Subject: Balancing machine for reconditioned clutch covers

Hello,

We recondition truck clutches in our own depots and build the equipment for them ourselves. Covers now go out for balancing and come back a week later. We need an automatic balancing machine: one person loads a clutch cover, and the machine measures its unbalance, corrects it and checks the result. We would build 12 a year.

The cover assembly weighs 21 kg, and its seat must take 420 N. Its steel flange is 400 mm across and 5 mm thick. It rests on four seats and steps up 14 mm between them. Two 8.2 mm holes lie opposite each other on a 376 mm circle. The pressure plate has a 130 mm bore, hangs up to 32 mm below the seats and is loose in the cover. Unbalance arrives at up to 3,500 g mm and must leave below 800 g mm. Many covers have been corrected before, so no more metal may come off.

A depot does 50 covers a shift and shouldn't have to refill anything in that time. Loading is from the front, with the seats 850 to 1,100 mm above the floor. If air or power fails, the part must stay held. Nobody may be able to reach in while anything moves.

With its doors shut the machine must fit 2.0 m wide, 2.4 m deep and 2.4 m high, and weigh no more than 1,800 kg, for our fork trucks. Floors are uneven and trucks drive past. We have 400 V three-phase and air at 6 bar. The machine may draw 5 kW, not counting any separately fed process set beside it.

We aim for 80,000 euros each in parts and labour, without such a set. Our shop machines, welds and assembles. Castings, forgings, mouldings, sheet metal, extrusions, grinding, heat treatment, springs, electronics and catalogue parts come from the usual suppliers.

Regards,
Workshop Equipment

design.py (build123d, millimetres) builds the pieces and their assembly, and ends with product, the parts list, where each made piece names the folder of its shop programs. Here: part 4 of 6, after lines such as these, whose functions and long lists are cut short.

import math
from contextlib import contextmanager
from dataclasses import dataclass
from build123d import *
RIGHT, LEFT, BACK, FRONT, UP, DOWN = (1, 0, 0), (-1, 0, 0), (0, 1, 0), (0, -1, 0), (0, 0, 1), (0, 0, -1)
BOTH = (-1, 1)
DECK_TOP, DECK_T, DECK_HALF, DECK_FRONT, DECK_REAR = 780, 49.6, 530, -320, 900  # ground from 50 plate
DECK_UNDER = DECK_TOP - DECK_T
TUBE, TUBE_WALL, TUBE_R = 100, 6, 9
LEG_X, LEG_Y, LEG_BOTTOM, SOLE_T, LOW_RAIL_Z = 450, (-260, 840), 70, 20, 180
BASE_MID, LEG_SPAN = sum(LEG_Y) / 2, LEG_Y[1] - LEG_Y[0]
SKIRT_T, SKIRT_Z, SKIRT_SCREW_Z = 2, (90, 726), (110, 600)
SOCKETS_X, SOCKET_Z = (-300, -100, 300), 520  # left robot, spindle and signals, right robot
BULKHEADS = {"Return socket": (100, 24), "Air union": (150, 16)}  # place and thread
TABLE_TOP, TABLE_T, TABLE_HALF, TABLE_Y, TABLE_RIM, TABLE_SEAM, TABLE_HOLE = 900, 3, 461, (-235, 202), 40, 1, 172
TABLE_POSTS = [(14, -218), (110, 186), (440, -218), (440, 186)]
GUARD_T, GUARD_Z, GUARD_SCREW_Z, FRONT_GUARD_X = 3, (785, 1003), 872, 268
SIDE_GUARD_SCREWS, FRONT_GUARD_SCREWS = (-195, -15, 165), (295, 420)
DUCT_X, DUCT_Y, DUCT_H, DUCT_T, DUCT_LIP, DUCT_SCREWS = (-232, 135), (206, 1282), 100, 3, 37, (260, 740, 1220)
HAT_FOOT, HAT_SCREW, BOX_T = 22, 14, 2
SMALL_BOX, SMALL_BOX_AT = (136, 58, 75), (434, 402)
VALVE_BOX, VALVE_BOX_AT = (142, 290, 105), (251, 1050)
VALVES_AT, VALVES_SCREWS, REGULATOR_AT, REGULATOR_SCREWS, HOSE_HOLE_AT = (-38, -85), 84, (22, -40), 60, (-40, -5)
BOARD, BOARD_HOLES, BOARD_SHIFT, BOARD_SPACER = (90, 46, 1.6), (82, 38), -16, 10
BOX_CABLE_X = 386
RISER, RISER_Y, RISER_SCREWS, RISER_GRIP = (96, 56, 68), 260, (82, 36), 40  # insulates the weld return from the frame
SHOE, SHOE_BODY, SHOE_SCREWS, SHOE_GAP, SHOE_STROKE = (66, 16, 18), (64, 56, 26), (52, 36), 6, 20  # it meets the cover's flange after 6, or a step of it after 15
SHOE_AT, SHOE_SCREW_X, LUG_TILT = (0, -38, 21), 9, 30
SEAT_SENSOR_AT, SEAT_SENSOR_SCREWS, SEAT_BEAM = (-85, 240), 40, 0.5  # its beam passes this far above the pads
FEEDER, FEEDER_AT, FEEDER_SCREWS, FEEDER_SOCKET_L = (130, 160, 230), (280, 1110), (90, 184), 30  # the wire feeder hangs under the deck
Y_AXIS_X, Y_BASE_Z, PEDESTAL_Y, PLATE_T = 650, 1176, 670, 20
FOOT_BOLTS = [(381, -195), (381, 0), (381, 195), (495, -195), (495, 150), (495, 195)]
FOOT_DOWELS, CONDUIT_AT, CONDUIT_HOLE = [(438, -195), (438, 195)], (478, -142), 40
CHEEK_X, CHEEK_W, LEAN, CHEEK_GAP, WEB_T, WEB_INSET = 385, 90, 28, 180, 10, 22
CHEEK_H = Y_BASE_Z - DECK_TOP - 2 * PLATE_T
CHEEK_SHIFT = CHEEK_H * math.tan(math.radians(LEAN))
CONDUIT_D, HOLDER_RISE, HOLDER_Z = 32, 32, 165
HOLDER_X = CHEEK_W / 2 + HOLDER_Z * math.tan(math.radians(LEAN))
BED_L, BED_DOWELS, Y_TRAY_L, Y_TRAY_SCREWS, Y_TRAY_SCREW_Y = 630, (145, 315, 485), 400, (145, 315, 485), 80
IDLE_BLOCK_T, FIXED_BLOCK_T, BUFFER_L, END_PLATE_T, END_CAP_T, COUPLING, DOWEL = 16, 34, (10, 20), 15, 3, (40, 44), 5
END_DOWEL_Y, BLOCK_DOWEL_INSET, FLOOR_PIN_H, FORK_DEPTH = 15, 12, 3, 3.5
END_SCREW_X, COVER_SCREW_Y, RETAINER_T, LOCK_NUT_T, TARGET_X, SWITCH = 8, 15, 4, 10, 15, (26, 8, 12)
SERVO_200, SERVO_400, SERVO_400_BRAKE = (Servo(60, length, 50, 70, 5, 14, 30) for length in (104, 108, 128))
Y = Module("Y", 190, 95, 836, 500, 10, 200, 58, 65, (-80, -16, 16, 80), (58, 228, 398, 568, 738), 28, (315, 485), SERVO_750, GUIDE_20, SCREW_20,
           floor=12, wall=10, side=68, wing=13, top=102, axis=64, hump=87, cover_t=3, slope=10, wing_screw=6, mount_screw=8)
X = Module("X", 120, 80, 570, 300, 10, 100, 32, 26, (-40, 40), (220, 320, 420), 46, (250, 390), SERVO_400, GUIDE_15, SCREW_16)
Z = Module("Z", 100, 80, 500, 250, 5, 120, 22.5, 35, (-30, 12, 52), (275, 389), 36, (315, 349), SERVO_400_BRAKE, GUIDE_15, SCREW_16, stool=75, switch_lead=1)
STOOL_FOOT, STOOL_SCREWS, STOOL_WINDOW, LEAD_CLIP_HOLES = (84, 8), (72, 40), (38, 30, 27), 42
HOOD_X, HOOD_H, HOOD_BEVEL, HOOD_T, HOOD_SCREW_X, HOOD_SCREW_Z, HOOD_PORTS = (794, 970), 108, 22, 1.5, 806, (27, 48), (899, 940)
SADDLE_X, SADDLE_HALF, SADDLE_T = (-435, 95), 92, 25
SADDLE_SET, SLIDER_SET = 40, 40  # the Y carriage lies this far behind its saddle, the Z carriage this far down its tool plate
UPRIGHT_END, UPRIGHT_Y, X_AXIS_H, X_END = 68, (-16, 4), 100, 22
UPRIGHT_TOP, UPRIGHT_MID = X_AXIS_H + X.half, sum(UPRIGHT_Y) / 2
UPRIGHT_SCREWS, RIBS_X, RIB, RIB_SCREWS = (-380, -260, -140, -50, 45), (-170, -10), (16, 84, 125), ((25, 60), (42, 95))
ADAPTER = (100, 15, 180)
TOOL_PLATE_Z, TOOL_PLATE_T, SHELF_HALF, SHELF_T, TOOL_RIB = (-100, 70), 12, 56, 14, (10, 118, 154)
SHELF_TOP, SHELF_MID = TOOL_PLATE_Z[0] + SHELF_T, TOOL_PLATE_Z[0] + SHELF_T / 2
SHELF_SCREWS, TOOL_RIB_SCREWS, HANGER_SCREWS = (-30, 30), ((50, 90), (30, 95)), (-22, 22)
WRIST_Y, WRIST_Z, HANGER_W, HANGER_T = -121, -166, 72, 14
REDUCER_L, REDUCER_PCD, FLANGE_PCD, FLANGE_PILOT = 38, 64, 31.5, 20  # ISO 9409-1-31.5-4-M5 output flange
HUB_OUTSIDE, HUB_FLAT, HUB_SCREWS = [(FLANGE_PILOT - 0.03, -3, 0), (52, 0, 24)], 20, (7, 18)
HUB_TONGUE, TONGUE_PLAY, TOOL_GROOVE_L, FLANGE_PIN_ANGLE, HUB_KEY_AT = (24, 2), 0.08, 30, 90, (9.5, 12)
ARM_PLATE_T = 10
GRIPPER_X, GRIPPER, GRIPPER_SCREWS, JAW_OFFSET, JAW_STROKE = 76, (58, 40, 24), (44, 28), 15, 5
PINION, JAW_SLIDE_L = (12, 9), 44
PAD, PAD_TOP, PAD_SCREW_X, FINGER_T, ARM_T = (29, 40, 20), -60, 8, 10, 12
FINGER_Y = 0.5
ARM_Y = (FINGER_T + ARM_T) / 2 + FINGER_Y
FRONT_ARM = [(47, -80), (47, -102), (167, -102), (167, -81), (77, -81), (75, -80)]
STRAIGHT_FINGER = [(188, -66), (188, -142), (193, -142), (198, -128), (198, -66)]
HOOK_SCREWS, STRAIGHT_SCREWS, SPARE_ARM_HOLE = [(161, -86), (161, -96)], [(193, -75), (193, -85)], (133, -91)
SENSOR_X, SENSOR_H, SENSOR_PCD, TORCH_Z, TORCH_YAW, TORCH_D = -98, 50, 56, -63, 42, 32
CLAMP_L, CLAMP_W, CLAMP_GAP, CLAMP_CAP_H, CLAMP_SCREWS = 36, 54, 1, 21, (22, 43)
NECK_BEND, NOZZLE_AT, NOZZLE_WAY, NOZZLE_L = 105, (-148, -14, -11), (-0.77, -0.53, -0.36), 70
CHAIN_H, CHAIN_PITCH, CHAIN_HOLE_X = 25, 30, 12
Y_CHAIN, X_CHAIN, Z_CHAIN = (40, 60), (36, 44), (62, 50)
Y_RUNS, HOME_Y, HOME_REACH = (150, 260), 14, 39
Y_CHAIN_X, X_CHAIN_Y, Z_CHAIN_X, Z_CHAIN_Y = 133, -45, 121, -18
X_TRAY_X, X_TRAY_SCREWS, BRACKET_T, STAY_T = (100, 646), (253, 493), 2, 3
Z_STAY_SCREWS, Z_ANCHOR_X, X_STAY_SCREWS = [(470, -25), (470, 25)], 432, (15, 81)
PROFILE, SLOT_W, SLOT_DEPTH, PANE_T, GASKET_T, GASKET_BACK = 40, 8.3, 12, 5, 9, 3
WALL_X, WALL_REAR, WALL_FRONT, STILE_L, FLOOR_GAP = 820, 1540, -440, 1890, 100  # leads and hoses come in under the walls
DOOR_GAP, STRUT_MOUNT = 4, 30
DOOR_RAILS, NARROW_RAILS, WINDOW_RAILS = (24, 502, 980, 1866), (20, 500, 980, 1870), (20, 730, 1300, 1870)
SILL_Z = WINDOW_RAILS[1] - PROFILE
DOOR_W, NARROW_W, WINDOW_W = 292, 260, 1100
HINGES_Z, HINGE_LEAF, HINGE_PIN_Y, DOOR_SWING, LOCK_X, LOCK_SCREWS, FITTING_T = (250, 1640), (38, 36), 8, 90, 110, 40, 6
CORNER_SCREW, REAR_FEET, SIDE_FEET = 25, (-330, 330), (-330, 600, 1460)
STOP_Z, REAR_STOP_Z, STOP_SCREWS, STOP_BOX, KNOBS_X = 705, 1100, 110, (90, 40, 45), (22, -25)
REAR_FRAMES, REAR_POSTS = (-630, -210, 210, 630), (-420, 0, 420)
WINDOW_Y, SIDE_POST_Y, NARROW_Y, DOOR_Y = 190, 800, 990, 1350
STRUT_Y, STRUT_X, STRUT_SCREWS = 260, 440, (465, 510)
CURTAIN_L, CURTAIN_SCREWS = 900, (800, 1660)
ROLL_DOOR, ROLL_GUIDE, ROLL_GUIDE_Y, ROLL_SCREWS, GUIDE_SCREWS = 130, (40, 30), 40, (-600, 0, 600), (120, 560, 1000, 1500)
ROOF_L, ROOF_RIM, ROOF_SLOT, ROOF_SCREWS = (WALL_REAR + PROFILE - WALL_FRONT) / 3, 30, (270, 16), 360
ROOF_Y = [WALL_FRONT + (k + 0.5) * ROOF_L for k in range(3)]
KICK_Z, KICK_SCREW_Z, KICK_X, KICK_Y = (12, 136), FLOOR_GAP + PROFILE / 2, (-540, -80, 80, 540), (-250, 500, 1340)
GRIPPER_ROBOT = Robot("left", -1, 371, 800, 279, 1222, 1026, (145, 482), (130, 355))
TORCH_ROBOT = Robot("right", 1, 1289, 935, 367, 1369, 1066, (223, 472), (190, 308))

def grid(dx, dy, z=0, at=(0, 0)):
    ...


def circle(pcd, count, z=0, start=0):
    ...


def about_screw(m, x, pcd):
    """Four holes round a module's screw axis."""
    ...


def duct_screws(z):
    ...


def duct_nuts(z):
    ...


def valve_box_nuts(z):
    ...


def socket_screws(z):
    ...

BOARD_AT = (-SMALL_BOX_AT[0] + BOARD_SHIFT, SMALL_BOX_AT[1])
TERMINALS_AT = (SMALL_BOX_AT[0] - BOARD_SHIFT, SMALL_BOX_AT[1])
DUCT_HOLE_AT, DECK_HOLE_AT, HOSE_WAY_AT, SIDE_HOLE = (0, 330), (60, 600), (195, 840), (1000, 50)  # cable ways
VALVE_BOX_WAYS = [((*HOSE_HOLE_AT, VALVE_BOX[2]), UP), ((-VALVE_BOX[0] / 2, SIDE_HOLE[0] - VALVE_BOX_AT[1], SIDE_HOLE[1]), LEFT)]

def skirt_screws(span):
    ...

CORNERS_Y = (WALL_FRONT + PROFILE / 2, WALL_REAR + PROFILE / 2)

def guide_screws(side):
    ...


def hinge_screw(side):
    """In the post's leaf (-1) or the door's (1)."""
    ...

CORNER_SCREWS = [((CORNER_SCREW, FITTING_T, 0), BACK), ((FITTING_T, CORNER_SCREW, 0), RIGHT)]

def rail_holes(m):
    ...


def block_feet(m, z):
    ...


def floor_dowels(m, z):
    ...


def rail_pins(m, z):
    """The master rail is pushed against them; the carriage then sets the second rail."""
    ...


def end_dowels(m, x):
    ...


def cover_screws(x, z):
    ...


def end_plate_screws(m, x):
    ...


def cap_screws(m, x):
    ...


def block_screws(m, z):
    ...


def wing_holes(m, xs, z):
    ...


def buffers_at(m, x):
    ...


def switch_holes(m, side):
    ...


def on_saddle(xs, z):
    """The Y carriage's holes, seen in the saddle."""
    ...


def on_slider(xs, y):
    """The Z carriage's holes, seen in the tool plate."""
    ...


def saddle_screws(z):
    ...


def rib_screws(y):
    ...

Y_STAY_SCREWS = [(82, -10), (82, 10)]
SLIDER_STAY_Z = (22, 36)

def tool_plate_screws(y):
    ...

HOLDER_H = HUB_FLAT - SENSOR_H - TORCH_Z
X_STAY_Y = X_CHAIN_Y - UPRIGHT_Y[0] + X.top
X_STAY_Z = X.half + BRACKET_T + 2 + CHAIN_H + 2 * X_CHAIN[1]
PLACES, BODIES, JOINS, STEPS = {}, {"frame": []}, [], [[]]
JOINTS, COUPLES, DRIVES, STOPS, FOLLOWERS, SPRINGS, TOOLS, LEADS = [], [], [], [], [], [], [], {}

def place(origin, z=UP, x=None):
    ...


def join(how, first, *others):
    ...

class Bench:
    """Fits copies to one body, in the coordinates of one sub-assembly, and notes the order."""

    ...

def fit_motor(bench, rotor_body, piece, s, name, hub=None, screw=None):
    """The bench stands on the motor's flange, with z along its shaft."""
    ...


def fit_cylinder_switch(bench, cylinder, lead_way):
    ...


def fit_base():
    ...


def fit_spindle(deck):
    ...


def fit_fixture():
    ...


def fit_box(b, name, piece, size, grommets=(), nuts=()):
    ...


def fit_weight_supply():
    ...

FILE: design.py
def fit_covers(deck):
    b, top = Bench("frame"), Bench("frame", Pos(0, 0, DECK_TOP))
    join("press", deck, *top.several("Small bush", grid(2 * BOX_CABLE_X, 0, 0, (0, SMALL_BOX_AT[1])), UP, 60))
    join("press", deck, *top.several("Large bush", [(*DECK_HOLE_AT, 0), (*HOSE_WAY_AT, 0)], UP, 60))
    top.several("Board spacer", grid(*BOARD_HOLES, 0, BOARD_AT), UP)
    top.put("Amplifier board", Pos(*BOARD_AT, BOARD_SPACER), UP)
    top.buttons(3, 8, grid(*BOARD_HOLES, BOARD_SPACER + BOARD[2], BOARD_AT))
    top.put("Terminal strip", Pos(*TERMINALS_AT), UP)
    top.buttons(3, 8, grid(BOARD_HOLES[0], 0, 2, TERMINALS_AT))
    for r in (GRIPPER_ROBOT, TORCH_ROBOT):
        fit_box(top.at(Pos(r.side * SMALL_BOX_AT[0], SMALL_BOX_AT[1])), f"{r.name} terminal cover", "Terminal cover", SMALL_BOX)
    fit_weight_supply()
    with top.aside("long cover", UP):
        cover = top.put("Long cover")
        top.weld_nuts(cover, duct_nuts(DUCT_H - DUCT_T), DOWN)
    for at, out in (((*DUCT_HOLE_AT, DUCT_H), UP), ((DUCT_X[1], *SIDE_HOLE), RIGHT)):
        join("snap", top.put("Thick grommet", place(at, out), out, 20), cover)
    top.buttons(5, 10, duct_screws(DUCT_T))
    fit_box(top.at(Pos(*VALVE_BOX_AT)), "valve box", "Valve box", VALVE_BOX, VALVE_BOX_WAYS, valve_box_nuts(VALVE_BOX[2] - BOX_T))
    lid = top.at(Pos(*VALVE_BOX_AT, VALVE_BOX[2]))
    for piece, at, span in (("Valve terminal", VALVES_AT, VALVES_SCREWS), ("Regulator", REGULATOR_AT, REGULATOR_SCREWS)):
        lid.put(piece, Pos(*at), UP)
        lid.buttons(4, 10, grid(0, span, 4, at))
    duct = top.at(Pos(0, 0, DUCT_H))
    duct.put("Seat sensor", Pos(*SEAT_SENSOR_AT), UP)
    duct.buttons(4, 10, grid(0, SEAT_SENSOR_SCREWS, 3, SEAT_SENSOR_AT))
    duct.put("Shoe riser", Pos(0, RISER_Y), UP)
    duct.several("Cap screw M4x50", grid(*RISER_SCREWS, RISER_GRIP, (0, RISER_Y)), UP, 85)
    case = duct.at(Pos(0, RISER_Y, RISER[2] + 13))
    shoe = case.at(body="return shoe")
    cylinder = case.step([case.copy("Shoe cylinder"), shoe.copy("Shoe piston")], UP)
    case.screws(4, 35, grid(*SHOE_SCREWS, 13))
    fit_cylinder_switch(case, "shoe", BACK)
    contact = shoe.put("Return shoe", Pos(*SHOE_AT), UP)
    shoe.screws(4, 16, [(s * SHOE_SCREW_X, -30, SHOE_AT[2]) for s in BOTH], BACK)
    lug = shoe.at(Pos(*SHOE_AT) * place((SHOE[0] / 2, -SHOE[1] / 2, 0), RIGHT, DOWN) * Rot(0, 0, -LUG_TILT))
    lug.put("Cable lug", way=UP)
    lug.buttons(6, 12, [(0, 0, 3)])
    LEADS["return"] = lug.via((0, 32, 7), FRONT)
    case.joint("return shoe", "slide", shoe, (0, 0, 0), FRONT, range=[0, SHOE_GAP])
    STOPS.append({"joint": "return shoe", "at": SHOE_GAP, "between": [contact, "Clutch cover-1"]})
    DRIVES.append({"joint": "return shoe", "by": cylinder, "rated": 160, "peak": 185, "speed": 100})
    posts = [(s * x, y) for s in BOTH for x, y in TABLE_POSTS]
    top.several("Table post", [(*p, 0) for p in posts], UP)
    for s, hand in zip(BOTH, ("Left", "Right")):
        with b.aside(f"{hand.lower()} table", UP):
            half = b.put(f"{hand} table", Pos(0, 0, TABLE_TOP))
            b.weld_nuts(half, [(s * (TABLE_HALF - TABLE_T), y, GUARD_SCREW_Z) for y in SIDE_GUARD_SCREWS], (-s, 0, 0))
            b.weld_nuts(half, [(s * x, TABLE_Y[0] + TABLE_T, GUARD_SCREW_Z) for x in FRONT_GUARD_SCREWS], BACK)
    b.buttons(5, 10, [(*p, TABLE_TOP) for p in posts])
    for s in BOTH:
        b.put("Side guard", place((s * TABLE_HALF + min(s, 0) * GUARD_T, 0, 0), RIGHT, BACK), (s, 0, 0))
        b.buttons(4, 10, [(s * (TABLE_HALF + GUARD_T), y, GUARD_SCREW_Z) for y in SIDE_GUARD_SCREWS], (s, 0, 0))
        b.put("Front guard", place((0, TABLE_Y[0] + min(s, 0) * GUARD_T, 0), (0, -s, 0), (s, 0, 0)), FRONT)
        b.buttons(4, 10, [(s * x, TABLE_Y[0] - GUARD_T, GUARD_SCREW_Z) for x in FRONT_GUARD_SCREWS], FRONT)


def fit_skirts():
    walls = [("Front skirt", (0, LEG_Y[0] - TUBE / 2, 0), FRONT, RIGHT, 2 * LEG_X), ("Side skirt", (-LEG_X - TUBE / 2, BASE_MID, 0), LEFT, FRONT, LEG_SPAN),
             ("Side skirt", (LEG_X + TUBE / 2, BASE_MID, 0), RIGHT, BACK, LEG_SPAN), ("Rear skirt", (0, LEG_Y[1] + TUBE / 2, 0), BACK, LEFT, 2 * LEG_X)]
    for k, (piece, origin, out, along, span) in enumerate(walls):
        b = Bench("frame", place(origin, out, along))
        with b.aside(f"skirt {k + 1}", UP):
            panel = b.put(piece)
            if out == BACK:
                b.weld_nuts(panel, socket_screws(0), DOWN)
                b.step([b.copy("Socket", Pos(-x, SOCKET_Z, SKIRT_T)) for x in SOCKETS_X], UP)
                b.screws(4, 12, socket_screws(SKIRT_T + 5))
                for fitting, (x, _) in BULKHEADS.items():
                    b.put(fitting, Pos(-x, SOCKET_Z, SKIRT_T), UP)
                    b.several(f"{fitting} nut", [(-x, SOCKET_Z, 0)], DOWN)
        b.buttons(5, 10, skirt_screws(span))


def fit_feeder():
    b = Bench("frame", Pos(*FEEDER_AT, DECK_UNDER))
    b.put("Wire feeder", way=DOWN)
    b.buttons(6, 12, grid(*FEEDER_SCREWS, -3), DOWN)
    LEADS["feeder"] = b.via((0, 0, -FEEDER[2] - FEEDER_SOCKET_L), DOWN)


def fit_module(m, b, name, position, mount_x, base, switch_side):
    """Builds a module on its base, with the carriage at position; gives the carriage."""
    g, d, size = m.guide, m.drive, f"{m.drive.d:g}"
    slide = b.at(Pos(position), f"{name} carriage")
    line = b.at(place((0, 0, m.axis), RIGHT, BACK))
    spin = line.at(body=f"{name} screw")
    b.dowel_pair([(x, 0, -7.5) for x in m.dowel_x], UP, base)
    with b.aside(f"{name} body", UP):
        body = b.put(f"{m.name} body")
        b.dowels(DOWEL, 12, [p for pins in (rail_pins, floor_dowels) for p in pins(m, m.floor + FLOOR_PIN_H - 12)], UP, body)
        b.dowel_pair(end_dowels(m, m.length - 7.5), RIGHT, body)
        for k, hole in enumerate(switch_holes(m, switch_side)):
            switch = b.at(place(hole, (0, switch_side, 0), RIGHT))
            switch.put("Limit switch", way=UP, travel=15)
            switch.screws(3, 12, [(0, 0, SWITCH[1] - 3)])
            LEADS[f"{name} limit {k}"] = switch.via((8, 0, 4), LEFT)
    b.buttons(m.mount_screw, 25 if m is Y else 20, [(x, s * m.mount_y, m.floor) for x in mount_x for s in BOTH])
    b.step([b.copy(f"{m.name} rail", Pos(m.rail_x, s * m.gauge, m.floor)) for s in BOTH], UP)
    b.screws(g.screw, g.screw_l, [(m.rail_x + x, s * m.gauge, m.floor + g.rail_h - g.sink) for x in rail_holes(m) for s in BOTH])
    for end in BOTH:
        slide.step([slide.copy(f"Guide block {g.rail_w:g}", Pos(end * m.block_x, s * m.gauge, m.floor)) for s in BOTH], RIGHT, m.length - position + 100)
    with slide.aside(slide.body, UP):
        car = slide.put(f"{m.name} carriage")
        slide.screws(4, 8, [(TARGET_X, switch_side * m.half, m.side + 7)], (0, switch_side, 0))  # its head trips the switches
    slide.screws(g.screw, g.block_screw_l, block_screws(m, m.belly + g.grip))
    nut_x = position + m.carriage / 2
    screw, nut = line.step([spin.copy(f"{m.name} ball screw"), line.at(body=slide.body).copy(f"{m.name} ball nut", Pos(0, 0, nut_x))], UP, m.length + 10)
    slide.screws(d.screw, 20, about_screw(m, m.carriage / 2 + d.flange_t, d.circle), RIGHT)
    outer, inner = line.step([line.copy(f"Floating outer {size}", Pos(0, 0, 4)), spin.copy(f"Floating inner {size}", Pos(0, 0, 4))], DOWN, 20)
    join("press", inner, screw)  # the bought screw's journals have their light bearing fits; drawn size on size
    spin.put(f"E clip {size}", Pos(0, 0, 3.95 - d.clip[2]) * Rot(0, 0, -90), BACK, 60)
    b.put(f"{m.name} idle block", way=LEFT, travel=20)
    fixed = b.put(f"{m.name} bearing block", Pos(m.fixed_x), RIGHT, m.length - m.fixed_x + 80)
    b.screws(6, 60, block_feet(m, m.floor + 51))
    ends = [b.several("Short buffer", buffers_at(m, IDLE_BLOCK_T), RIGHT, 12)[0], b.several("Long buffer", buffers_at(m, m.fixed_x), LEFT, 12)[0]]
    pair = Pos(0, 0, m.bearing_end - d.fixed[2])
    outer, inner = line.step([line.copy(f"Thrust outer {size}", pair), spin.copy(f"Thrust inner {size}", pair)], UP, 160)
    join("press", inner, screw)
    line.put(f"Retainer {size}", Pos(0, 0, m.bearing_end), UP, 160)
    line.buttons(4, 12, circle(d.retainer, 4, m.bearing_end + RETAINER_T, 45))  # tightened crosswise to 1 N m, with thread lock
    spin.put(f"Lock nut {size}", Pos(0, 0, m.bearing_end), UP, 160)
    b.put(f"{m.name} end plate", Pos(m.length), RIGHT)
    b.screws(g.screw, 25, end_plate_screws(m, m.length + END_PLATE_T), RIGHT)
    if m.stool:
        line.put("Motor stool", Pos(0, 0, m.length + END_PLATE_T), UP)
        line.screws(5, 20, grid(*STOOL_SCREWS, m.length + END_PLATE_T + STOOL_FOOT[1]))
    plugs = DOWN if m is Z else BACK if m is Y else (0, -switch_side, 0)
    flange = b.at(place((m.motor_x, 0, m.axis), LEFT, plugs))
    hub = f"Coupling {size}", flange.frame.inverse() * line.frame * Pos(0, 0, m.coupling_x)
    motor = fit_motor(flange, spin.body, f"{m.name} motor", m.servo, name, hub, screw)
    b.put(f"{m.name} end cap", way=LEFT, travel=10)
    b.several("End cap screw", cap_screws(m, -END_CAP_T), LEFT, 13)
    b.put(f"{m.name} cover", way=UP)
    b.buttons(4, 8, cover_screws(0, m.height) + cover_screws(m.fixed_x, m.height))
    travel, thrust = [m.near - position, m.far - position], round((2.4 if m is Y else 1.27) * 2000 * math.pi * 0.9 / m.lead, -1)
    b.joint(name, "slide", slide, (position, 0, m.axis), RIGHT, range=travel)
    b.joint(spin.body, "hinge", spin, (m.fixed_x, 0, m.axis), RIGHT)
    COUPLES.append({"follows": spin.body, "drive": name, "ratio": -360 / m.lead, "between": [screw, nut], "unit": True})
    STOPS.extend({"joint": name, "at": at, "between": [car, end]} for at, end in zip(travel, ends))
    DRIVES.append({"joint": name, "by": motor, "rated": thrust, "peak": 3 * thrust, "speed": 50 * m.lead, "brake": m is Z})
    return car


def fit_gripper(w):
    w.put("Gripper plate", way=DOWN)
    w.several("Washer M5", [(x, 0, -HUB_FLAT - ARM_PLATE_T) for x in HUB_SCREWS], DOWN)
    w.screws(5, 20, [(x, 0, -HUB_FLAT - ARM_PLATE_T - 1) for x in HUB_SCREWS], DOWN)  # the first head trips the home switch
    sides = [w.at(body="hook jaw"), w.at(body="straight jaw")]
    seats = [jaw.at(Pos(GRIPPER_X + s * JAW_OFFSET) * Rot(0, 0, 90 + 90 * s)) for s, jaw in zip(BOTH, sides)]
    top = Pos(0, 0, -HUB_FLAT - ARM_PLATE_T)
    wheel = w.at(Pos(GRIPPER_X) * top, "gripper pinion")
    case, pinion, *jaws = w.step([w.copy("Gripper body", Pos(GRIPPER_X) * top), wheel.copy("Gripper pinion"), *[jaw.copy("Gripper jaw", top) for jaw in seats]], DOWN)
    w.put("Throttle block", Pos(GRIPPER_X, 0, -HUB_FLAT), UP)
    w.screws(4, 25, grid(*GRIPPER_SCREWS, 8 - HUB_FLAT, (GRIPPER_X, 0)))
    fit_cylinder_switch(w.at(Pos(GRIPPER_X) * top), "gripper", LEFT)  # it tells jaws on a weight from jaws that shut on nothing
    for jaw in seats:
        jaw.put("Insulating pad", Pos(0, 0, PAD_TOP), DOWN)
        jaw.screws(4, 16, grid(2 * PAD_SCREW_X, 0, PAD_TOP - PAD[2] + 9, (0, 8)), DOWN)
    for s, jaw, pad, arm, tip, holes in zip(BOTH, sides, seats, ("Front arm", "Rear arm"), ("Hook finger", "Straight finger"), (HOOK_SCREWS, STRAIGHT_SCREWS)):
        jaw.put(arm, way=DOWN)
        pad.screws(4, 30, grid(2 * PAD_SCREW_X, 0, FRONT_ARM[1][1] + 4.5, (0, -ARM_Y)), DOWN)
        jaw.put(tip, Pos(0, s * FINGER_Y), DOWN)
        jaw.screws(4, 20, [(x, s * (ARM_Y + ARM_T / 2), z) for x, z in holes], (0, s, 0))
        w.joint("gripper" if s < 0 else "second jaw", "slide", jaw, (GRIPPER_X, 0, PAD_TOP + 12), (s, 0, 0), range=[0, JAW_STROKE])
    w.joint(wheel.body, "hinge", wheel, (GRIPPER_X, 0, PAD_TOP + 12), UP)
    COUPLES.append({"follows": wheel.body, "drive": "gripper", "ratio": 360 / (math.pi * PINION[0]), "between": [pinion, jaws[0]], "unit": True})
    COUPLES.append({"follows": "second jaw", "drive": wheel.body, "ratio": math.pi * PINION[0] / 360, "between": [jaws[1], pinion], "unit": True})
    DRIVES.append({"joint": "gripper", "by": [case, jaws[0]], "rated": 60, "peak": 72, "speed": 25})
    TOOLS.append({"on": case, "at": w.point((STRAIGHT_FINGER[1][0] - 1, 0, STRAIGHT_FINGER[1][1])), "payload_kg": 0.5})
    LEADS.update({f"air {s}": w.via((GRIPPER_X + 8 * s, 0, 24 - HUB_FLAT), DOWN) for s in BOTH})


def fit_torch(w):
    top = HUB_FLAT + ARM_PLATE_T
    w.put("Torch plate", way=UP)
    w.screws(5, 20, [(-x, 0, top) for x in HUB_SCREWS])
    dog = w.at(place((-HUB_SCREWS[0], 0, -HUB_OUTSIDE[-1][0] / 2), DOWN))
    with dog.aside("home dog", UP, 30):
        dog.put("Cap screw M5x16", Pos(0, 0, 5))
        dog.put("Nut M5", way=DOWN, travel=20)
    mount = w.at(Pos(SENSOR_X))
    mount.put("Collision sensor", Pos(0, 0, HUB_FLAT), DOWN)
    mount.screws(5, 12, circle(SENSOR_PCD, 4, top - 5.5, 45))
    t = mount.at(Pos(0, 0, TORCH_Z) * Rot(0, 0, TORCH_YAW))
    holder = t.put("Torch holder", way=DOWN)
    t.screws(5, 16, grid(20, 0, HOLDER_H - 8), DOWN)
    nozzle = t.at(place(NOZZLE_AT, NOZZLE_WAY))
    torch = t.step([t.copy("Torch body"), t.copy("Torch sleeve"), nozzle.copy("Torch nozzle")], DOWN)
    t.put("Torch clamp", Rot(180, 0, 0), DOWN)
    t.screws(4, 20, grid(*CLAMP_SCREWS, 10 - CLAMP_CAP_H), DOWN)
    TOOLS.append({"on": torch[2], "at": nozzle.point((0, 0, NOZZLE_L)), "payload_kg": 1})
    LEADS.update({"torch": t.via((110, 0, 0), LEFT), "collision": mount.via((0, 38, HUB_FLAT - 10), FRONT)})


def fit_anchor(b, axis, size, at, t=STAY_T):
    """A chain's fixed end is pinned in this bracket and its bend rolls."""
    b.put(f"{axis} chain anchor", Pos(*at), UP, 40)
    b.screws(4, 20, grid(0, size[0] + 12, at[2] + 12, at[:2]))
    b.several("Lock nut M4", grid(0, size[0] + 12, at[2] - t, at[:2]), DOWN, 12)


def fit_robot(r, deck):
    s, hand = r.side, r.name.capitalize()
    flip = lambda points: [(s * x, y, z) for x, y, z in points]
    foot = Bench("frame", Pos(0, PEDESTAL_Y, DECK_TOP))
    y = Bench("frame", place((s * Y_AXIS_X, r.idle_y, Y_BASE_Z), UP, (0, -s, 0)))
    mount_x = Y.mount_x[1:] if s > 0 else Y.mount_x[:4]
    top = y.at(Pos(mount_x[0] - Y.mount_x[0]))
    with foot.aside(f"{r.name} pedestal", UP):  # MAG fillet welds; stress relieved at 600 C, then foot and bed are milled parallel
        plate = foot.put(f"{hand} foot")
        cheeks = foot.step([foot.copy("Cheek", place((s * CHEEK_X, e * (CHEEK_GAP + PLATE_T) / 2, PLATE_T), (0, -s, 0), (s, 0, 0))) for e in BOTH], UP)
        webs = foot.step([foot.copy("Web", Rot(0, 0, 90 - 90 * s) * Pos(CHEEK_X + x + CHEEK_SHIFT / 2, 0, PLATE_T + CHEEK_H / 2) * Rot(0, LEAN, 0))
                          for x in (WEB_INSET, CHEEK_W - WEB_INSET)], UP, 400)
        bed = top.put("Bed", way=UP)
        for part in cheeks + webs:
            join("weld", part, plate, bed, *(cheeks if part in webs else []))
    foot.dowels(10, 40, flip([(*p, -19) for p in FOOT_DOWELS]), UP, deck)
    foot.screws(12, 40, flip([(*p, PLATE_T) for p in FOOT_BOLTS]))
    join("press", plate, *foot.several("Conduit bush", flip([(*CONDUIT_AT, PLATE_T)]), UP))
    slope = (s * math.sin(math.radians(LEAN)), 0, math.cos(math.radians(LEAN)))
    holder = foot.at(place((s * (CHEEK_X + HOLDER_X), -CHEEK_GAP / 2 - PLATE_T, PLATE_T + HOLDER_Z), FRONT, slope))
    holder.put("Conduit holder", way=UP)
    holder.screws(5, 16, [(0, 0, 8)])
    LEADS[f"{r.name} holder"] = holder.via((0, 0, HOLDER_RISE), RIGHT)
    top.put("Y tray", Pos(0, 0, -PLATE_T), DOWN, 20)
    top.buttons(5, 10, [(x, Y_TRAY_SCREW_Y, -PLATE_T - STAY_T) for x in Y_TRAY_SCREWS], DOWN)
    fit_anchor(top, "Y", Y_CHAIN, (BED_L / 2, Y_CHAIN_X, -PLATE_T))

    car = fit_module(Y, y, f"{r.name} y", abs(r.y + SADDLE_SET - r.idle_y), mount_x, bed, 1)
    with y.aside(f"{r.name} motor hood", RIGHT, 200):
        join("weld", y.put("Motor hood"), y.put("Hood end", Pos(HOOD_X[1]), RIGHT))
    for e in BOTH:
        y.buttons(4, 10, [(HOOD_SCREW_X, e * (Y.half + HOOD_T), z) for z in HOOD_SCREW_Z], (0, e, 0))

    saddle = Bench(f"{r.name} y carriage", Pos(s * Y_AXIS_X, r.y, Y_BASE_Z + Y.top))
    saddle.dowel_pair(on_saddle([0], -7.5), UP, car)
    with saddle.aside(f"{r.name} saddle", UP):
        saddle.put(f"{hand} saddle")
        upright = saddle.put(f"{hand} upright", way=UP)
        saddle.step([saddle.copy("Saddle rib", Pos(s * x, UPRIGHT_Y[1], SADDLE_T)) for x in RIBS_X], BACK)
        saddle.screws(8, 30, flip(saddle_screws(9)), DOWN)
        saddle.screws(8, 25, flip(rib_screws(UPRIGHT_Y[0] + 9)), FRONT)
    saddle.screws(Y.wing_screw, 25, on_saddle(Y.wing_screws, SADDLE_T - 11))

    x = saddle.at(place((s * (X_END - Y_AXIS_X), UPRIGHT_Y[0], X_AXIS_H), FRONT, (s, 0, 0)))
    car = fit_module(X, x, f"{r.name} x", r.x - X_END, X.mount_x, upright, -s)
    cross = saddle.at(Pos(s * (r.x - Y_AXIS_X), UPRIGHT_Y[0] - X.top, X_AXIS_H), f"{r.name} x carriage")
    cross.dowel_pair([(u, 7.5, v) for u, v, _ in wing_holes(X, [0], 0)], FRONT, car)
    adapter = cross.put("Z adapter", Rot(0, 90 + 90 * s, 0), FRONT)
    cross.screws(X.wing_screw, 20, [(u, 6 - ADAPTER[1], v) for u, v, _ in wing_holes(X, X.wing_screws, 0)], FRONT)

    z = cross.at(place((0, -ADAPTER[1], r.z_bottom - cross.point()[2]), FRONT, UP))
    car = fit_module(Z, z, f"{r.name} z", r.z - SLIDER_SET - r.z_bottom, Z.mount_x, adapter, -s)
    z.put("Z stay", Pos(0, 0, -STAY_T / 2) * Rot(90 + 90 * s, 0, 0), DOWN)
    z.buttons(5, 10, [(*p, -STAY_T) for p in Z_STAY_SCREWS], DOWN)
    fit_anchor(z, "Z", Z_CHAIN, (Z_ANCHOR_X, -s * Z_CHAIN_X, 0))

    tool = cross.at(Pos(0, -ADAPTER[1] - Z.top, r.z - cross.point()[2]), f"{r.name} z carriage")
    tool.dowel_pair(on_slider([0], 7.5), FRONT, car)
    with tool.aside(f"{r.name} tool bracket", FRONT):
        tool.put("Tool plate")
        shelf = tool.put("Shelf", way=FRONT)
        tool.put("Tool rib", Pos(0, -TOOL_PLATE_T, SHELF_TOP) * Rot(0, 0, 180), FRONT, 200)
        tool.screws(5, 16, tool_plate_screws(-5.5), BACK)
        tool.screws(5, 16, [(0, -TOOL_PLATE_T - v, TOOL_PLATE_Z[0] + 7.5) for v in TOOL_RIB_SCREWS[0]], DOWN)
        tool.dowels(DOWEL, 16, [(7.5 - SHELF_HALF, WRIST_Y, SHELF_MID)], LEFT, shelf)
    tool.screws(Z.wing_screw, 20, on_slider(Z.wing_screws, -TOOL_PLATE_T), FRONT)

    name, hanger = f"{r.name} wrist", tool.at(Pos(-SHELF_HALF - HANGER_T / 2, WRIST_Y, WRIST_Z))
    gear = hanger.at(place((-s * HANGER_T / 2, 0, 0), (-s, 0, 0), (0, 0, s)))
    wrist, sun = gear.at(body=name), gear.at(body=f"{name} rotor")
    with tool.aside(name, [(-10, 0, 0), (0, -300, 0)]):
        hanger.put("Hanger", place((0, 0, 0), LEFT, FRONT))
        _, shaft, flange = gear.step([gear.copy("Reducer case"), sun.copy("Reducer input"), wrist.copy("Reducer flange")], UP)
        gear.screws(4, 16, circle(REDUCER_PCD, 4, 6))
        motor = fit_motor(hanger.at(place((s * HANGER_T / 2, 0, 0), (-s, 0, 0), (0, 0, -s))), sun.body, "Wrist motor", SERVO_200, name)
        join("clamp", shaft, motor[1])  # tightened through the key hole in the reducer's case
        with wrist.aside(f"{name} hub", UP):  # the dowel is driven into the hub on the bench, which spares the reducer's bearing
            hub = wrist.put("Wrist hub", Pos(0, 0, REDUCER_L))
            wrist.at(Pos(0, 0, REDUCER_L + 6.5)).diamond_dowel(12, circle(FLANGE_PCD, 1, 0, FLANGE_PIN_ANGLE)[0], (0, 0, 0), DOWN, hub)
        wrist.screws(5, 25, circle(FLANGE_PCD, 4, REDUCER_L + HUB_OUTSIDE[-1][2] - 6, 45))
        (fit_gripper if s < 0 else fit_torch)(Bench(name, Pos(*gear.point((0, 0, REDUCER_L)))))
        home = hanger.at(place((0, 0, -HANGER_W / 2), DOWN, (-s, 0, 0)))
        with home.aside(f"{name} home switch", UP):
            home.put("Home bracket")
            home.put("Limit switch", Pos(HOME_REACH, 0, BRACKET_T) * Rot(0, 0, 180), UP)
            home.screws(3, 10, [(HOME_REACH, 0, BRACKET_T + SWITCH[1] - 3)])
            home.several("Nut M3", [(HOME_REACH, 0, 0)], DOWN)
        home.buttons(3, 8, grid(0, 2 * HOME_Y, BRACKET_T))
        LEADS[f"{name} home"] = home.via((HOME_REACH - 8, 0, BRACKET_T + 4), RIGHT)
    tool.step([tool.copy("Cap screw M6x20", place((6.5 - SHELF_HALF - HANGER_T, WRIST_Y + v, SHELF_MID), LEFT)) for v in HANGER_SCREWS], [(-30, 0, 0), (0, 0, 900)])
    hanger.joint(name, "hinge", wrist, (-s * 30, 0, 0), RIGHT, range=[-90, 90])
    hanger.joint(sun.body, "hinge", sun, (0, 0, 0), RIGHT)
    COUPLES.append({"follows": sun.body, "drive": name, "ratio": 20, "between": [shaft, flange], "unit": True})
    DRIVES.append({"joint": name, "by": motor, "rated": 11.5, "peak": 30, "speed": 180, "brake": True})

    level = sum(SLIDER_STAY_Z) / 2
    with tool.aside(f"{r.name} Z chain", [(0, -15, 0), (5 * s, 0, 0), (0, 0, 600)]):
        tool.put("Slider stay", Pos(0, 0, level) * Rot(0, 90 - 90 * s, 0))
        z_chain = tool.at(place((s * Z_CHAIN_X, Z_CHAIN_Y - CHAIN_H / 2, level - 16 + CHAIN_HOLE_X), FRONT, DOWN))
        z_chain.put(f"{hand} Z chain", way=RIGHT, travel=400)
        z_chain.buttons(4, 10, grid(0, Z_CHAIN[0] - 10, -CHAIN_H / 2 - BRACKET_T, (CHAIN_HOLE_X, 0)), DOWN)
    tool.buttons(4, 10, [(s * (Z.half + BRACKET_T), -TOOL_PLATE_T / 2, v) for v in SLIDER_STAY_Z], (s, 0, 0))

    tray = saddle.at(Pos(-s * Y_AXIS_X, 0, UPRIGHT_TOP))
    tray.put("X tray", Pos(s * sum(X_TRAY_X) / 2), UP)
    tray.buttons(5, 10, [(s * u, UPRIGHT_MID, BRACKET_T) for u in X_TRAY_SCREWS])
    fit_anchor(tray, "X", X_CHAIN, (s * (X_TRAY_X[1] - CHAIN_HOLE_X), X_CHAIN_Y, BRACKET_T), BRACKET_T)
    cross.put("X stay", way=UP)
    cross.buttons(5, 10, [(e * X_STAY_SCREWS[0], BRACKET_T, X_STAY_SCREWS[1]) for e in BOTH], BACK)
    x_chain = cross.at(place((s * 30, X_STAY_Y, X_STAY_Z - CHAIN_H / 2), UP, (-s, 0, 0)))
    x_chain.put(f"{hand} X chain", way=RIGHT, travel=600)
    x_chain.buttons(4, 10, grid(0, X_CHAIN[0] - 10, CHAIN_H / 2 + BRACKET_T, (CHAIN_HOLE_X, 0)))
    y_chain = saddle.at(place((s * Y_CHAIN_X, -2 * CHAIN_HOLE_X, SADDLE_T - CHAIN_H / 2), UP, BACK))
    y_chain.put("Y chain", way=UP, travel=400)
    saddle.put("Y stay", Pos(0, 0, SADDLE_T) * Rot(0, 0, 90 - 90 * s), UP, 200)
    saddle.buttons(5, 10, flip([(*p, SADDLE_T + STAY_T) for p in Y_STAY_SCREWS]))
    y_chain.buttons(4, 10, grid(0, Y_CHAIN[0] - 10, CHAIN_H / 2 + STAY_T, (CHAIN_HOLE_X, 0)))
    return dict(saddle=saddle, cross=cross, tool=tool, y_chain=y_chain, x_chain=x_chain, z_chain=z_chain)


def fit_frame(b, name, kind, width, rails):
    """Two stiles screwed to their rails, with the panes in the slots."""
    window = kind == "Window"

    def side(s):
        return b.put(f"{kind} stile", place((s * (width + PROFILE) / 2, 0, 0), (s, 0, 0), UP), (s, 0, 0))

    def screws(s):
        b.buttons(8, 45, [(s * (width / 2 + PROFILE - SLOT_DEPTH), 0, z) for z in rails + (SILL_Z,) * window], (s, 0, 0))

    side(-1)
    b.step([b.copy(f"{kind} rail", Pos(0, 0, z)) for z in rails], RIGHT)
    if window:
        b.put("Sill", Pos(0, 0, SILL_Z) * Rot(math.copysign(90, b.point()[0]), 0, 0), RIGHT)
    screws(-1)
    for size, z in zip(("Low", "High" if window else "Low", "High"), rails):
        with b.aside(f"{name} pane at {z}", RIGHT, width + 50):
            seated = place((0, 0, z + PROFILE / 2 - SLOT_DEPTH), FRONT, RIGHT)
            b.put(f"{size} {kind.lower()} pane", seated)
            b.put(f"{size} {kind.lower()} gasket", seated, in_place="wound")  # a strip pushed round the pane's edge, drawn squeezed
    last = side(1)
    screws(1)
    return last


def fit_wall(b, name, beams, frames, posts, feet, outside):
    """outside is the side of the wall, along its own y, that faces away from the machine."""
    with b.aside(name, (0, outside, 0), 300):
        b.put(beams[0], Pos(0, 0, PROFILE / 2) * Rot(180, 0, 0))
        for k, (x, *frame) in enumerate(frames):
            with b.aside(f"{name} frame {k + 1}", FRONT):
                fit_frame(b.at(Pos(x, 0, PROFILE)), f"{name} frame {k + 1}", *frame)
        b.step([b.copy("Wall post", place((x, 0, PROFILE), BACK if x * outside < 0 else RIGHT, UP)) for x in posts], FRONT)
        b.put(beams[1], Pos(0, 0, STILE_L + 1.5 * PROFILE), UP)
        for z, out in ((SLOT_DEPTH, DOWN), (STILE_L + 2 * PROFILE - SLOT_DEPTH, UP)):
            if frames:
                b.buttons(8, 55, [(x, 0, z) for x, *_ in frames], out)
            b.buttons(8, 45, [(x, 0, z) for x in posts], out)
        for x in feet:
            with b.aside(f"{name} foot at {x}", DOWN, 40):
                b.put("Wall foot", Pos(x, 0, -FLOOR_GAP))
                b.put("Nut M8", place((x, 0, 0), DOWN), UP, 40)


def fit_door(wall, name, x, outside):
    """A service door: it opens outward on two hinges, and a guard lock holds it shut."""
    hand, face = math.copysign(1, x), PROFILE / 2
    b = wall.at(Pos(x, 0, PROFILE) * Rot(0, 0, 90 - 90 * hand))
    door, out = b.at(body=name), hand * outside
    away, inward = (0, out, 0), (0, -out, 0)
    catch = b.at(place((-LOCK_X, -out * face, STILE_L + face), inward, (out, 0, 0)))
    lock = catch.put("Guard lock", way=UP, travel=40)
    catch.several("Button screw M8x35", grid(LOCK_SCREWS, 0, FITTING_T), UP, 60)
    LEADS[name] = catch.via((0, 0, 25), DOWN)
    hinges = [b.at(place(((DOOR_W + DOOR_GAP) / 2 + PROFILE, out * face, z), (0, 0, -out), LEFT)) for z in HINGES_Z]
    with door.aside(name, away):
        stile = fit_frame(door, name, "Door", DOOR_W, DOOR_RAILS)
        plate = door.put("Lock plate", place((-LOCK_X, -out * face, DOOR_RAILS[3]), inward, RIGHT), inward)
        door.buttons(8, 35, [(-LOCK_X, -out * (face + FITTING_T), DOOR_RAILS[3])], inward)
        door.several("Door knob", [(-LOCK_X, out * face, DOOR_RAILS[2])], away)
        for hinge in hinges:
            leaf = hinge.at(body=name)
            leaves = hinge.step([hinge.copy("Post leaf"), leaf.copy("Door leaf")], BACK)
            leaf.buttons(8, 35, [hinge_screw(1)], BACK)
    for hinge in hinges:
        hinge.buttons(8, 35, [hinge_screw(-1)], BACK)
    hinges[0].joint(name, "hinge", door, (0, HINGE_PIN_Y, 0), UP, range=[0, DOOR_SWING])
    STOPS.extend([{"joint": name, "at": 0, "between": [plate, lock]}, {"joint": name, "at": DOOR_SWING, "between": [stile, leaves[0]]}])


def fit_stop(b, name):
    """Emergency stop and start button, outside the guard."""
    b.step([b.copy("Stop button"), *[b.copy(knob, Pos(x, 0, STOP_BOX[2])) for knob, x in zip(("Stop knob", "Start knob"), KNOBS_X)]], UP)
    b.buttons(8, 35, grid(STOP_SCREWS, 0, FITTING_T))
    LEADS[name] = b.via((-STOP_BOX[0] / 2, 0, 28), LEFT)

def fit_enclosure():
    """It stands on feet of its own, levelled with the base and anchored to the floor."""
    b, mid, levels = Bench("frame", Pos(0, 0, FLOOR_GAP)), PROFILE / 2, (PROFILE / 2, STILE_L + 1.5 * PROFILE)
    rear, sill = b.at(Pos(0, CORNERS_Y[1])), PROFILE + SILL_Z
    fit_wall(rear, "rear wall", ("Rear beam",) * 2, [], REAR_POSTS, REAR_FEET, 1)
    for r in (GRIPPER_ROBOT, TORCH_ROBOT):
        s = r.side
        b.several("Strut mount", [(s * x, STRUT_Y, sill - mid - STRUT_MOUNT) for x in STRUT_SCREWS], UP)
        b.put("Strut", place((0, STRUT_Y, sill), UP, (s, 0, 0)), (s, 0, 0))
        b.buttons(8, 35, [(s * x, STRUT_Y, sill + mid - SLOT_DEPTH) for x in STRUT_SCREWS])
        wall = b.at(place((s * (WALL_X + mid), 0, 0), UP, BACK))
        frames = [(WINDOW_Y, "Window", WINDOW_W, WINDOW_RAILS), (NARROW_Y, "Narrow", NARROW_W, NARROW_RAILS)]
        fit_wall(wall, f"{r.name} wall", ("Left beam", "Right beam")[::s], frames, [SIDE_POST_Y, CORNERS_Y[1]], SIDE_FEET, -s)
        b.buttons(8, 45, [(s * (WALL_X + PROFILE - SLOT_DEPTH), STRUT_Y, sill)], (s, 0, 0))
        for z in levels:
            corner = b.at(place((s * WALL_X, WALL_REAR, z), (0, 0, s), (-s, 0, 0)))
            corner.put("Corner bracket", way=(1, 1, 0))
            for at, out in CORNER_SCREWS:
                corner.buttons(8, 35, [at], out)
        fit_door(wall, f"{r.name} door", DOOR_Y, -s)
    for k, x in enumerate(REAR_FRAMES):
        fit_door(rear, f"rear door {k + 1}", x, 1)
    fit_stop(rear.at(place((0, mid, PROFILE + REAR_STOP_Z), BACK, UP)), "rear stop")
    front = b.at(Pos(0, CORNERS_Y[0], levels[1]))
    with front.aside("front door", FRONT, 300):
        front.put("Roll door", Pos(0, 0, -mid))
        front.put("Front beam", way=UP)
        front.buttons(8, 45, [(x, 0, mid - SLOT_DEPTH) for x in ROLL_SCREWS])
    low = b.at(Pos(0, CORNERS_Y[0], levels[0]))
    low.put("Front beam", way=FRONT)  # it carries the front kick plate
    for r in (GRIPPER_ROBOT, TORCH_ROBOT):
        s = r.side
        front.buttons(8, 45, [(s * (WALL_X + PROFILE - SLOT_DEPTH), 0, 0)], (s, 0, 0))
        low.buttons(8, 45, [(s * (WALL_X + PROFILE - SLOT_DEPTH), 0, 0)], (s, 0, 0))
        front.buttons(8, 55, [(x + s * PROFILE, y, z - mid) for x, y, z in guide_screws(s)], (s, 0, 0))
        stile = b.at(place((s * (WALL_X + mid), WINDOW_Y - WINDOW_W / 2 - PROFILE, PROFILE), FRONT, UP))
        stile.put("Light curtain", way=UP)
        stile.buttons(8, 55, [(z, 0, 28) for z in CURTAIN_SCREWS])
        LEADS[f"{r.name} curtain"] = stile.via((CURTAIN_SCREWS[0] + 20, -15 * s, 14), (0, -s, 0))
        fit_stop(stile.at(Pos(STOP_Z)), f"{r.name} stop")
    roof, floor = STILE_L + 2 * PROFILE, Bench("frame")
    for y in ROOF_Y:
        b.put("Roof panel", Pos(0, y, roof), UP)
        b.buttons(8, 35, grid(2 * WALL_X + PROFILE, ROOF_SCREWS, roof + SKIRT_T, (0, y)))
    for s in BOTH:
        face = s * (WALL_X + PROFILE)
        floor.put("Side kick plate", place((face + min(s, 0) * SKIRT_T, 0, 0), RIGHT, BACK), (s, 0, 0))
        floor.buttons(8, 35, [(face + s * SKIRT_T, y, KICK_SCREW_Z) for y in KICK_Y], (s, 0, 0))
    for piece, y, out, along in (("Front kick plate", WALL_FRONT, FRONT, RIGHT), ("Rear kick plate", WALL_REAR + PROFILE, BACK, LEFT)):
        plate = floor.at(place((0, y, 0), out, along))
        plate.put(piece, way=UP)
        plate.buttons(8, 35, [(x, KICK_SCREW_Z, SKIRT_T) for x in KICK_X])


def fit_all():
    deck = fit_base()
    fit_spindle(deck)
    fit_covers(deck)
    fit_fixture()
    robots = [fit_robot(r, deck) for r in (GRIPPER_ROBOT, TORCH_ROBOT)]
    fit_skirts()
    fit_feeder()
    fit_enclosure()
    work = Bench("spindle")  # the cover lies on the pads, located and driven by two pins as on its flywheel; the jaws centre and grip the pressure plate that floats in it
    join("rests", work.step([work.copy("Clutch cover"), work.copy("Pressure plate")], UP)[0], "Fixture ring-1")
    return robots


def copies(piece, shape):
    return [at * shape for at in PLACES[piece]]


# ---------------------------------------------------------------- cables and hoses

SHEATH, RED_HOSE, BLUE_HOSE, EARTH_WIRE = "black rubber", "#c8391e plastic", "#2457c5 plastic", "#7fb23a plastic"
SOCKET_Y = LEG_Y[1] + TUBE / 2 + SKIRT_T - 16
OUT, IN = RIGHT, LEFT


def route(bench, side, *points):
    """Stations (x, y, z) or (x, y, z, way) on a body, mirrored to the left if side is -1."""
    return [[bench.body, bench.point((side * x, y, z)), way and bench.way((side * way[0][0], *way[0][1:]))] for x, y, z, *way in points]


def cable(d, *runs, to=None, finish=SHEATH):
    """Where a station gives no way, the cable takes the middle between its neighbours."""
    stations = [station for run in runs for station in run] + ([LEADS[to]] if to else [])
    chords = [(Vector(*b[1]) - Vector(*a[1])).normalized() for a, b in zip(stations, stations[1:])]
    ways = [Vector(*s[2]) if s[2] else a + b for s, a, b in zip(stations, chords[:1] + chords, chords + chords[-1:])]
    return {"d": d, "finish": finish, "through": [[body, at, [round(c, 3) for c in way.normalized()]] for (body, at, _), way in zip(stations, ways)]}


def forked(loom, *forks):
    """The loom in lengths, from one fork to the next."""
    line = loom["through"]
    cuts = [0, *[k for k, station in enumerate(line) if any(station[1] == fork[1] for fork in forks)], len(line) - 1]
    return [{**loom, "through": line[a:b + 1]} for a, b in zip(cuts, cuts[1:])]


def through_chain(bench, size, runs):
    (first, second), r = runs, size[1]
    return route(bench, 1, (first - second, 0, -2 * r, RIGHT), (first - 2, 0, -2 * r, RIGHT), (first + 0.7 * r - 2, 0, -1.7 * r), (first + r - 2, 0, -r, UP),
                 (first + 0.7 * r - 2, 0, -0.3 * r), (first - 2, 0, 0, LEFT), (0, 0, 0, LEFT))


def robot_harness(r, saddle, cross, tool, y_chain, x_chain, z_chain):
    """A conduit climbs the pedestal, a loom runs on through the three chains, and leads branch off it."""
    s, frame, hole = r.side, Bench("frame"), (CONDUIT_AT[0], PEDESTAL_Y + CONDUIT_AT[1])
    lane, column = Y_AXIS_X + Y_CHAIN_X, cross.at(Pos(0, 0, r.z_bottom - cross.point()[2]))
    tray = r.idle_y - s * (Y.mount_x[s > 0] - Y.mount_x[0] + BED_L / 2) - Y_TRAY_L / 2
    conduit = route(frame, s, (SOCKETS_X[2], SOCKET_Y, SOCKET_Z, FRONT), (370, 660, 540), (*hole, 700, UP), (*hole, 810, UP))
    conduit += [LEADS[f"{r.name} holder"]] + route(frame, s, (604, tray / 2 + 234, 1078), (715, tray - 82, 1114), (772, tray - 45, 1158), (lane, tray + 30, 1177, BACK), (lane, tray + 70, 1175, BACK))
    jumper = route(saddle, s, (128, -62, 30), (100, -72, 85), (78, -54, 140), (35, X_CHAIN_Y, 180), (0, X_CHAIN_Y, 177, IN))
    bridge = route(column, s, (92, 22, 536), (118, -24, 512))
    loom = through_chain(z_chain, Z_CHAIN, r.z_runs)
    trunk = cable(14, conduit[-1:], through_chain(y_chain, Y_CHAIN, Y_RUNS), jumper, through_chain(x_chain, X_CHAIN, r.x_runs)[1:], bridge, loom)
    cables = forked(cable(CONDUIT_D, conduit), conduit[1], conduit[7]) + forked(trunk, jumper[0], jumper[2], *bridge)
    if s > 0:
        loom = loom[-1:] + route(tool, s, (104, -54, 56), (52, -92, 6), (-8, -140, -20), (-28, -172, -90), (-22, -168, -170), (0, -150, -215))
        cables.append(cable(14, loom))
    for k, lead in enumerate(("power", "encoder")):
        plug_y, step = LEADS[f"{r.name} y {lead}"][1][1], 27 * k
        y_run = conduit[7:8] + route(frame, s, (753 + 7 * k, 480, 1169), (720 + 7 * k, 420, 1171), (700, plug_y + 14, 1192)) if s > 0 else conduit[-1:] + route(
            frame, s, (753, 640, 1186 + 7 * k, BACK), (753, 1140, 1186 + 7 * k, BACK), (748, 1210, 1160), (715, plug_y - 25, 1155))
        wrist_run = route(tool, s, (step - 6, -110, -232), (step + 2, -72, -220)) if s > 0 else route(
            tool, s, (128 + 7 * k, -48, 48), (138 + 9 * k, -62, 15), (134 + step, -72, -95))
        cables += [cable(6, y_run, to=f"{r.name} y {lead}"),
                   cable(6, jumper[2:3], route(saddle, s, (45 + 0.75 * step, -27, 144)), to=f"{r.name} x {lead}"),
                   cable(6, bridge[:1], route(column, s, (30, 25, 552 + 7 * k), (-36 - 2 * k, 4 * k, 575), (-36 - 2 * k, -30 + 8 * k, 655 + step)), to=f"{r.name} z {lead}"),
                   cable(6, loom[-1:], wrist_run, to=f"{r.name} wrist {lead}")]
    for k in (0, 1):
        y, x, z = (abs(LEADS[f"{r.name} {axis} limit {k}"][1][i]) for axis, i in (("y", 1), ("x", 0), ("z", 2)))
        along_y = [(750, tray + 130, 1205, BACK), (750, y - 70, 1205, BACK)] if y > 800 else []
        cables += [cable(3, conduit[-1:] if along_y or s < 0 else conduit[7:8], route(frame, s, *along_y, (751, y - 22 * s, 1222)), to=f"{r.name} y limit {k}"),
                   cable(3, jumper[:1], route(saddle, s, (90, -52 - 4 * k, 29, IN), (x + 50 - Y_AXIS_X, -52 - 4 * k, 29, IN)), to=f"{r.name} x limit {k}"),
                   cable(3, bridge[1:], route(column, s, (75, -40, 505), (53, -52 - 4 * k, 460, DOWN), (53, -52 - 4 * k, z + 50 - r.z_bottom, DOWN)), to=f"{r.name} z limit {k}")]
    if s < 0:
        cables.append(cable(3, loom[-1:], route(tool, s, (121, -48, 44), (122, -60, 0), (118, -78, -150), (112, -92, -206), (85, -120, -210)), to="left wrist home"))
        for e in BOTH:
            arc = route(tool, s, (100, -60, 52 + 2 * e), (45, -95, 22 + 3 * e), (-25, -112, -25 + 3 * e), (-68 - 3 * e, WRIST_Y, -90))
            cables.append(cable(4, loom[-1:], arc, to=f"air {e}"))
        cables.append(cable(3, loom[-1:], route(tool, s, (100, -55, 46), (45, -88, 16), (-25, -102, -31), (-68, -100, -90), (-40, -88, -160), (-24, -92, -192)), to="gripper switch"))
    else:
        cables += [cable(3, loom[-1:], route(tool, s, (-20, -132, -226), (-55, -121, -212)), to="right wrist home"),
                   cable(3, loom[-1:], route(tool, s, (-20, -90, -225), (-75, -60, -185), (-170, -45, -150)), to="collision")]
    return cables
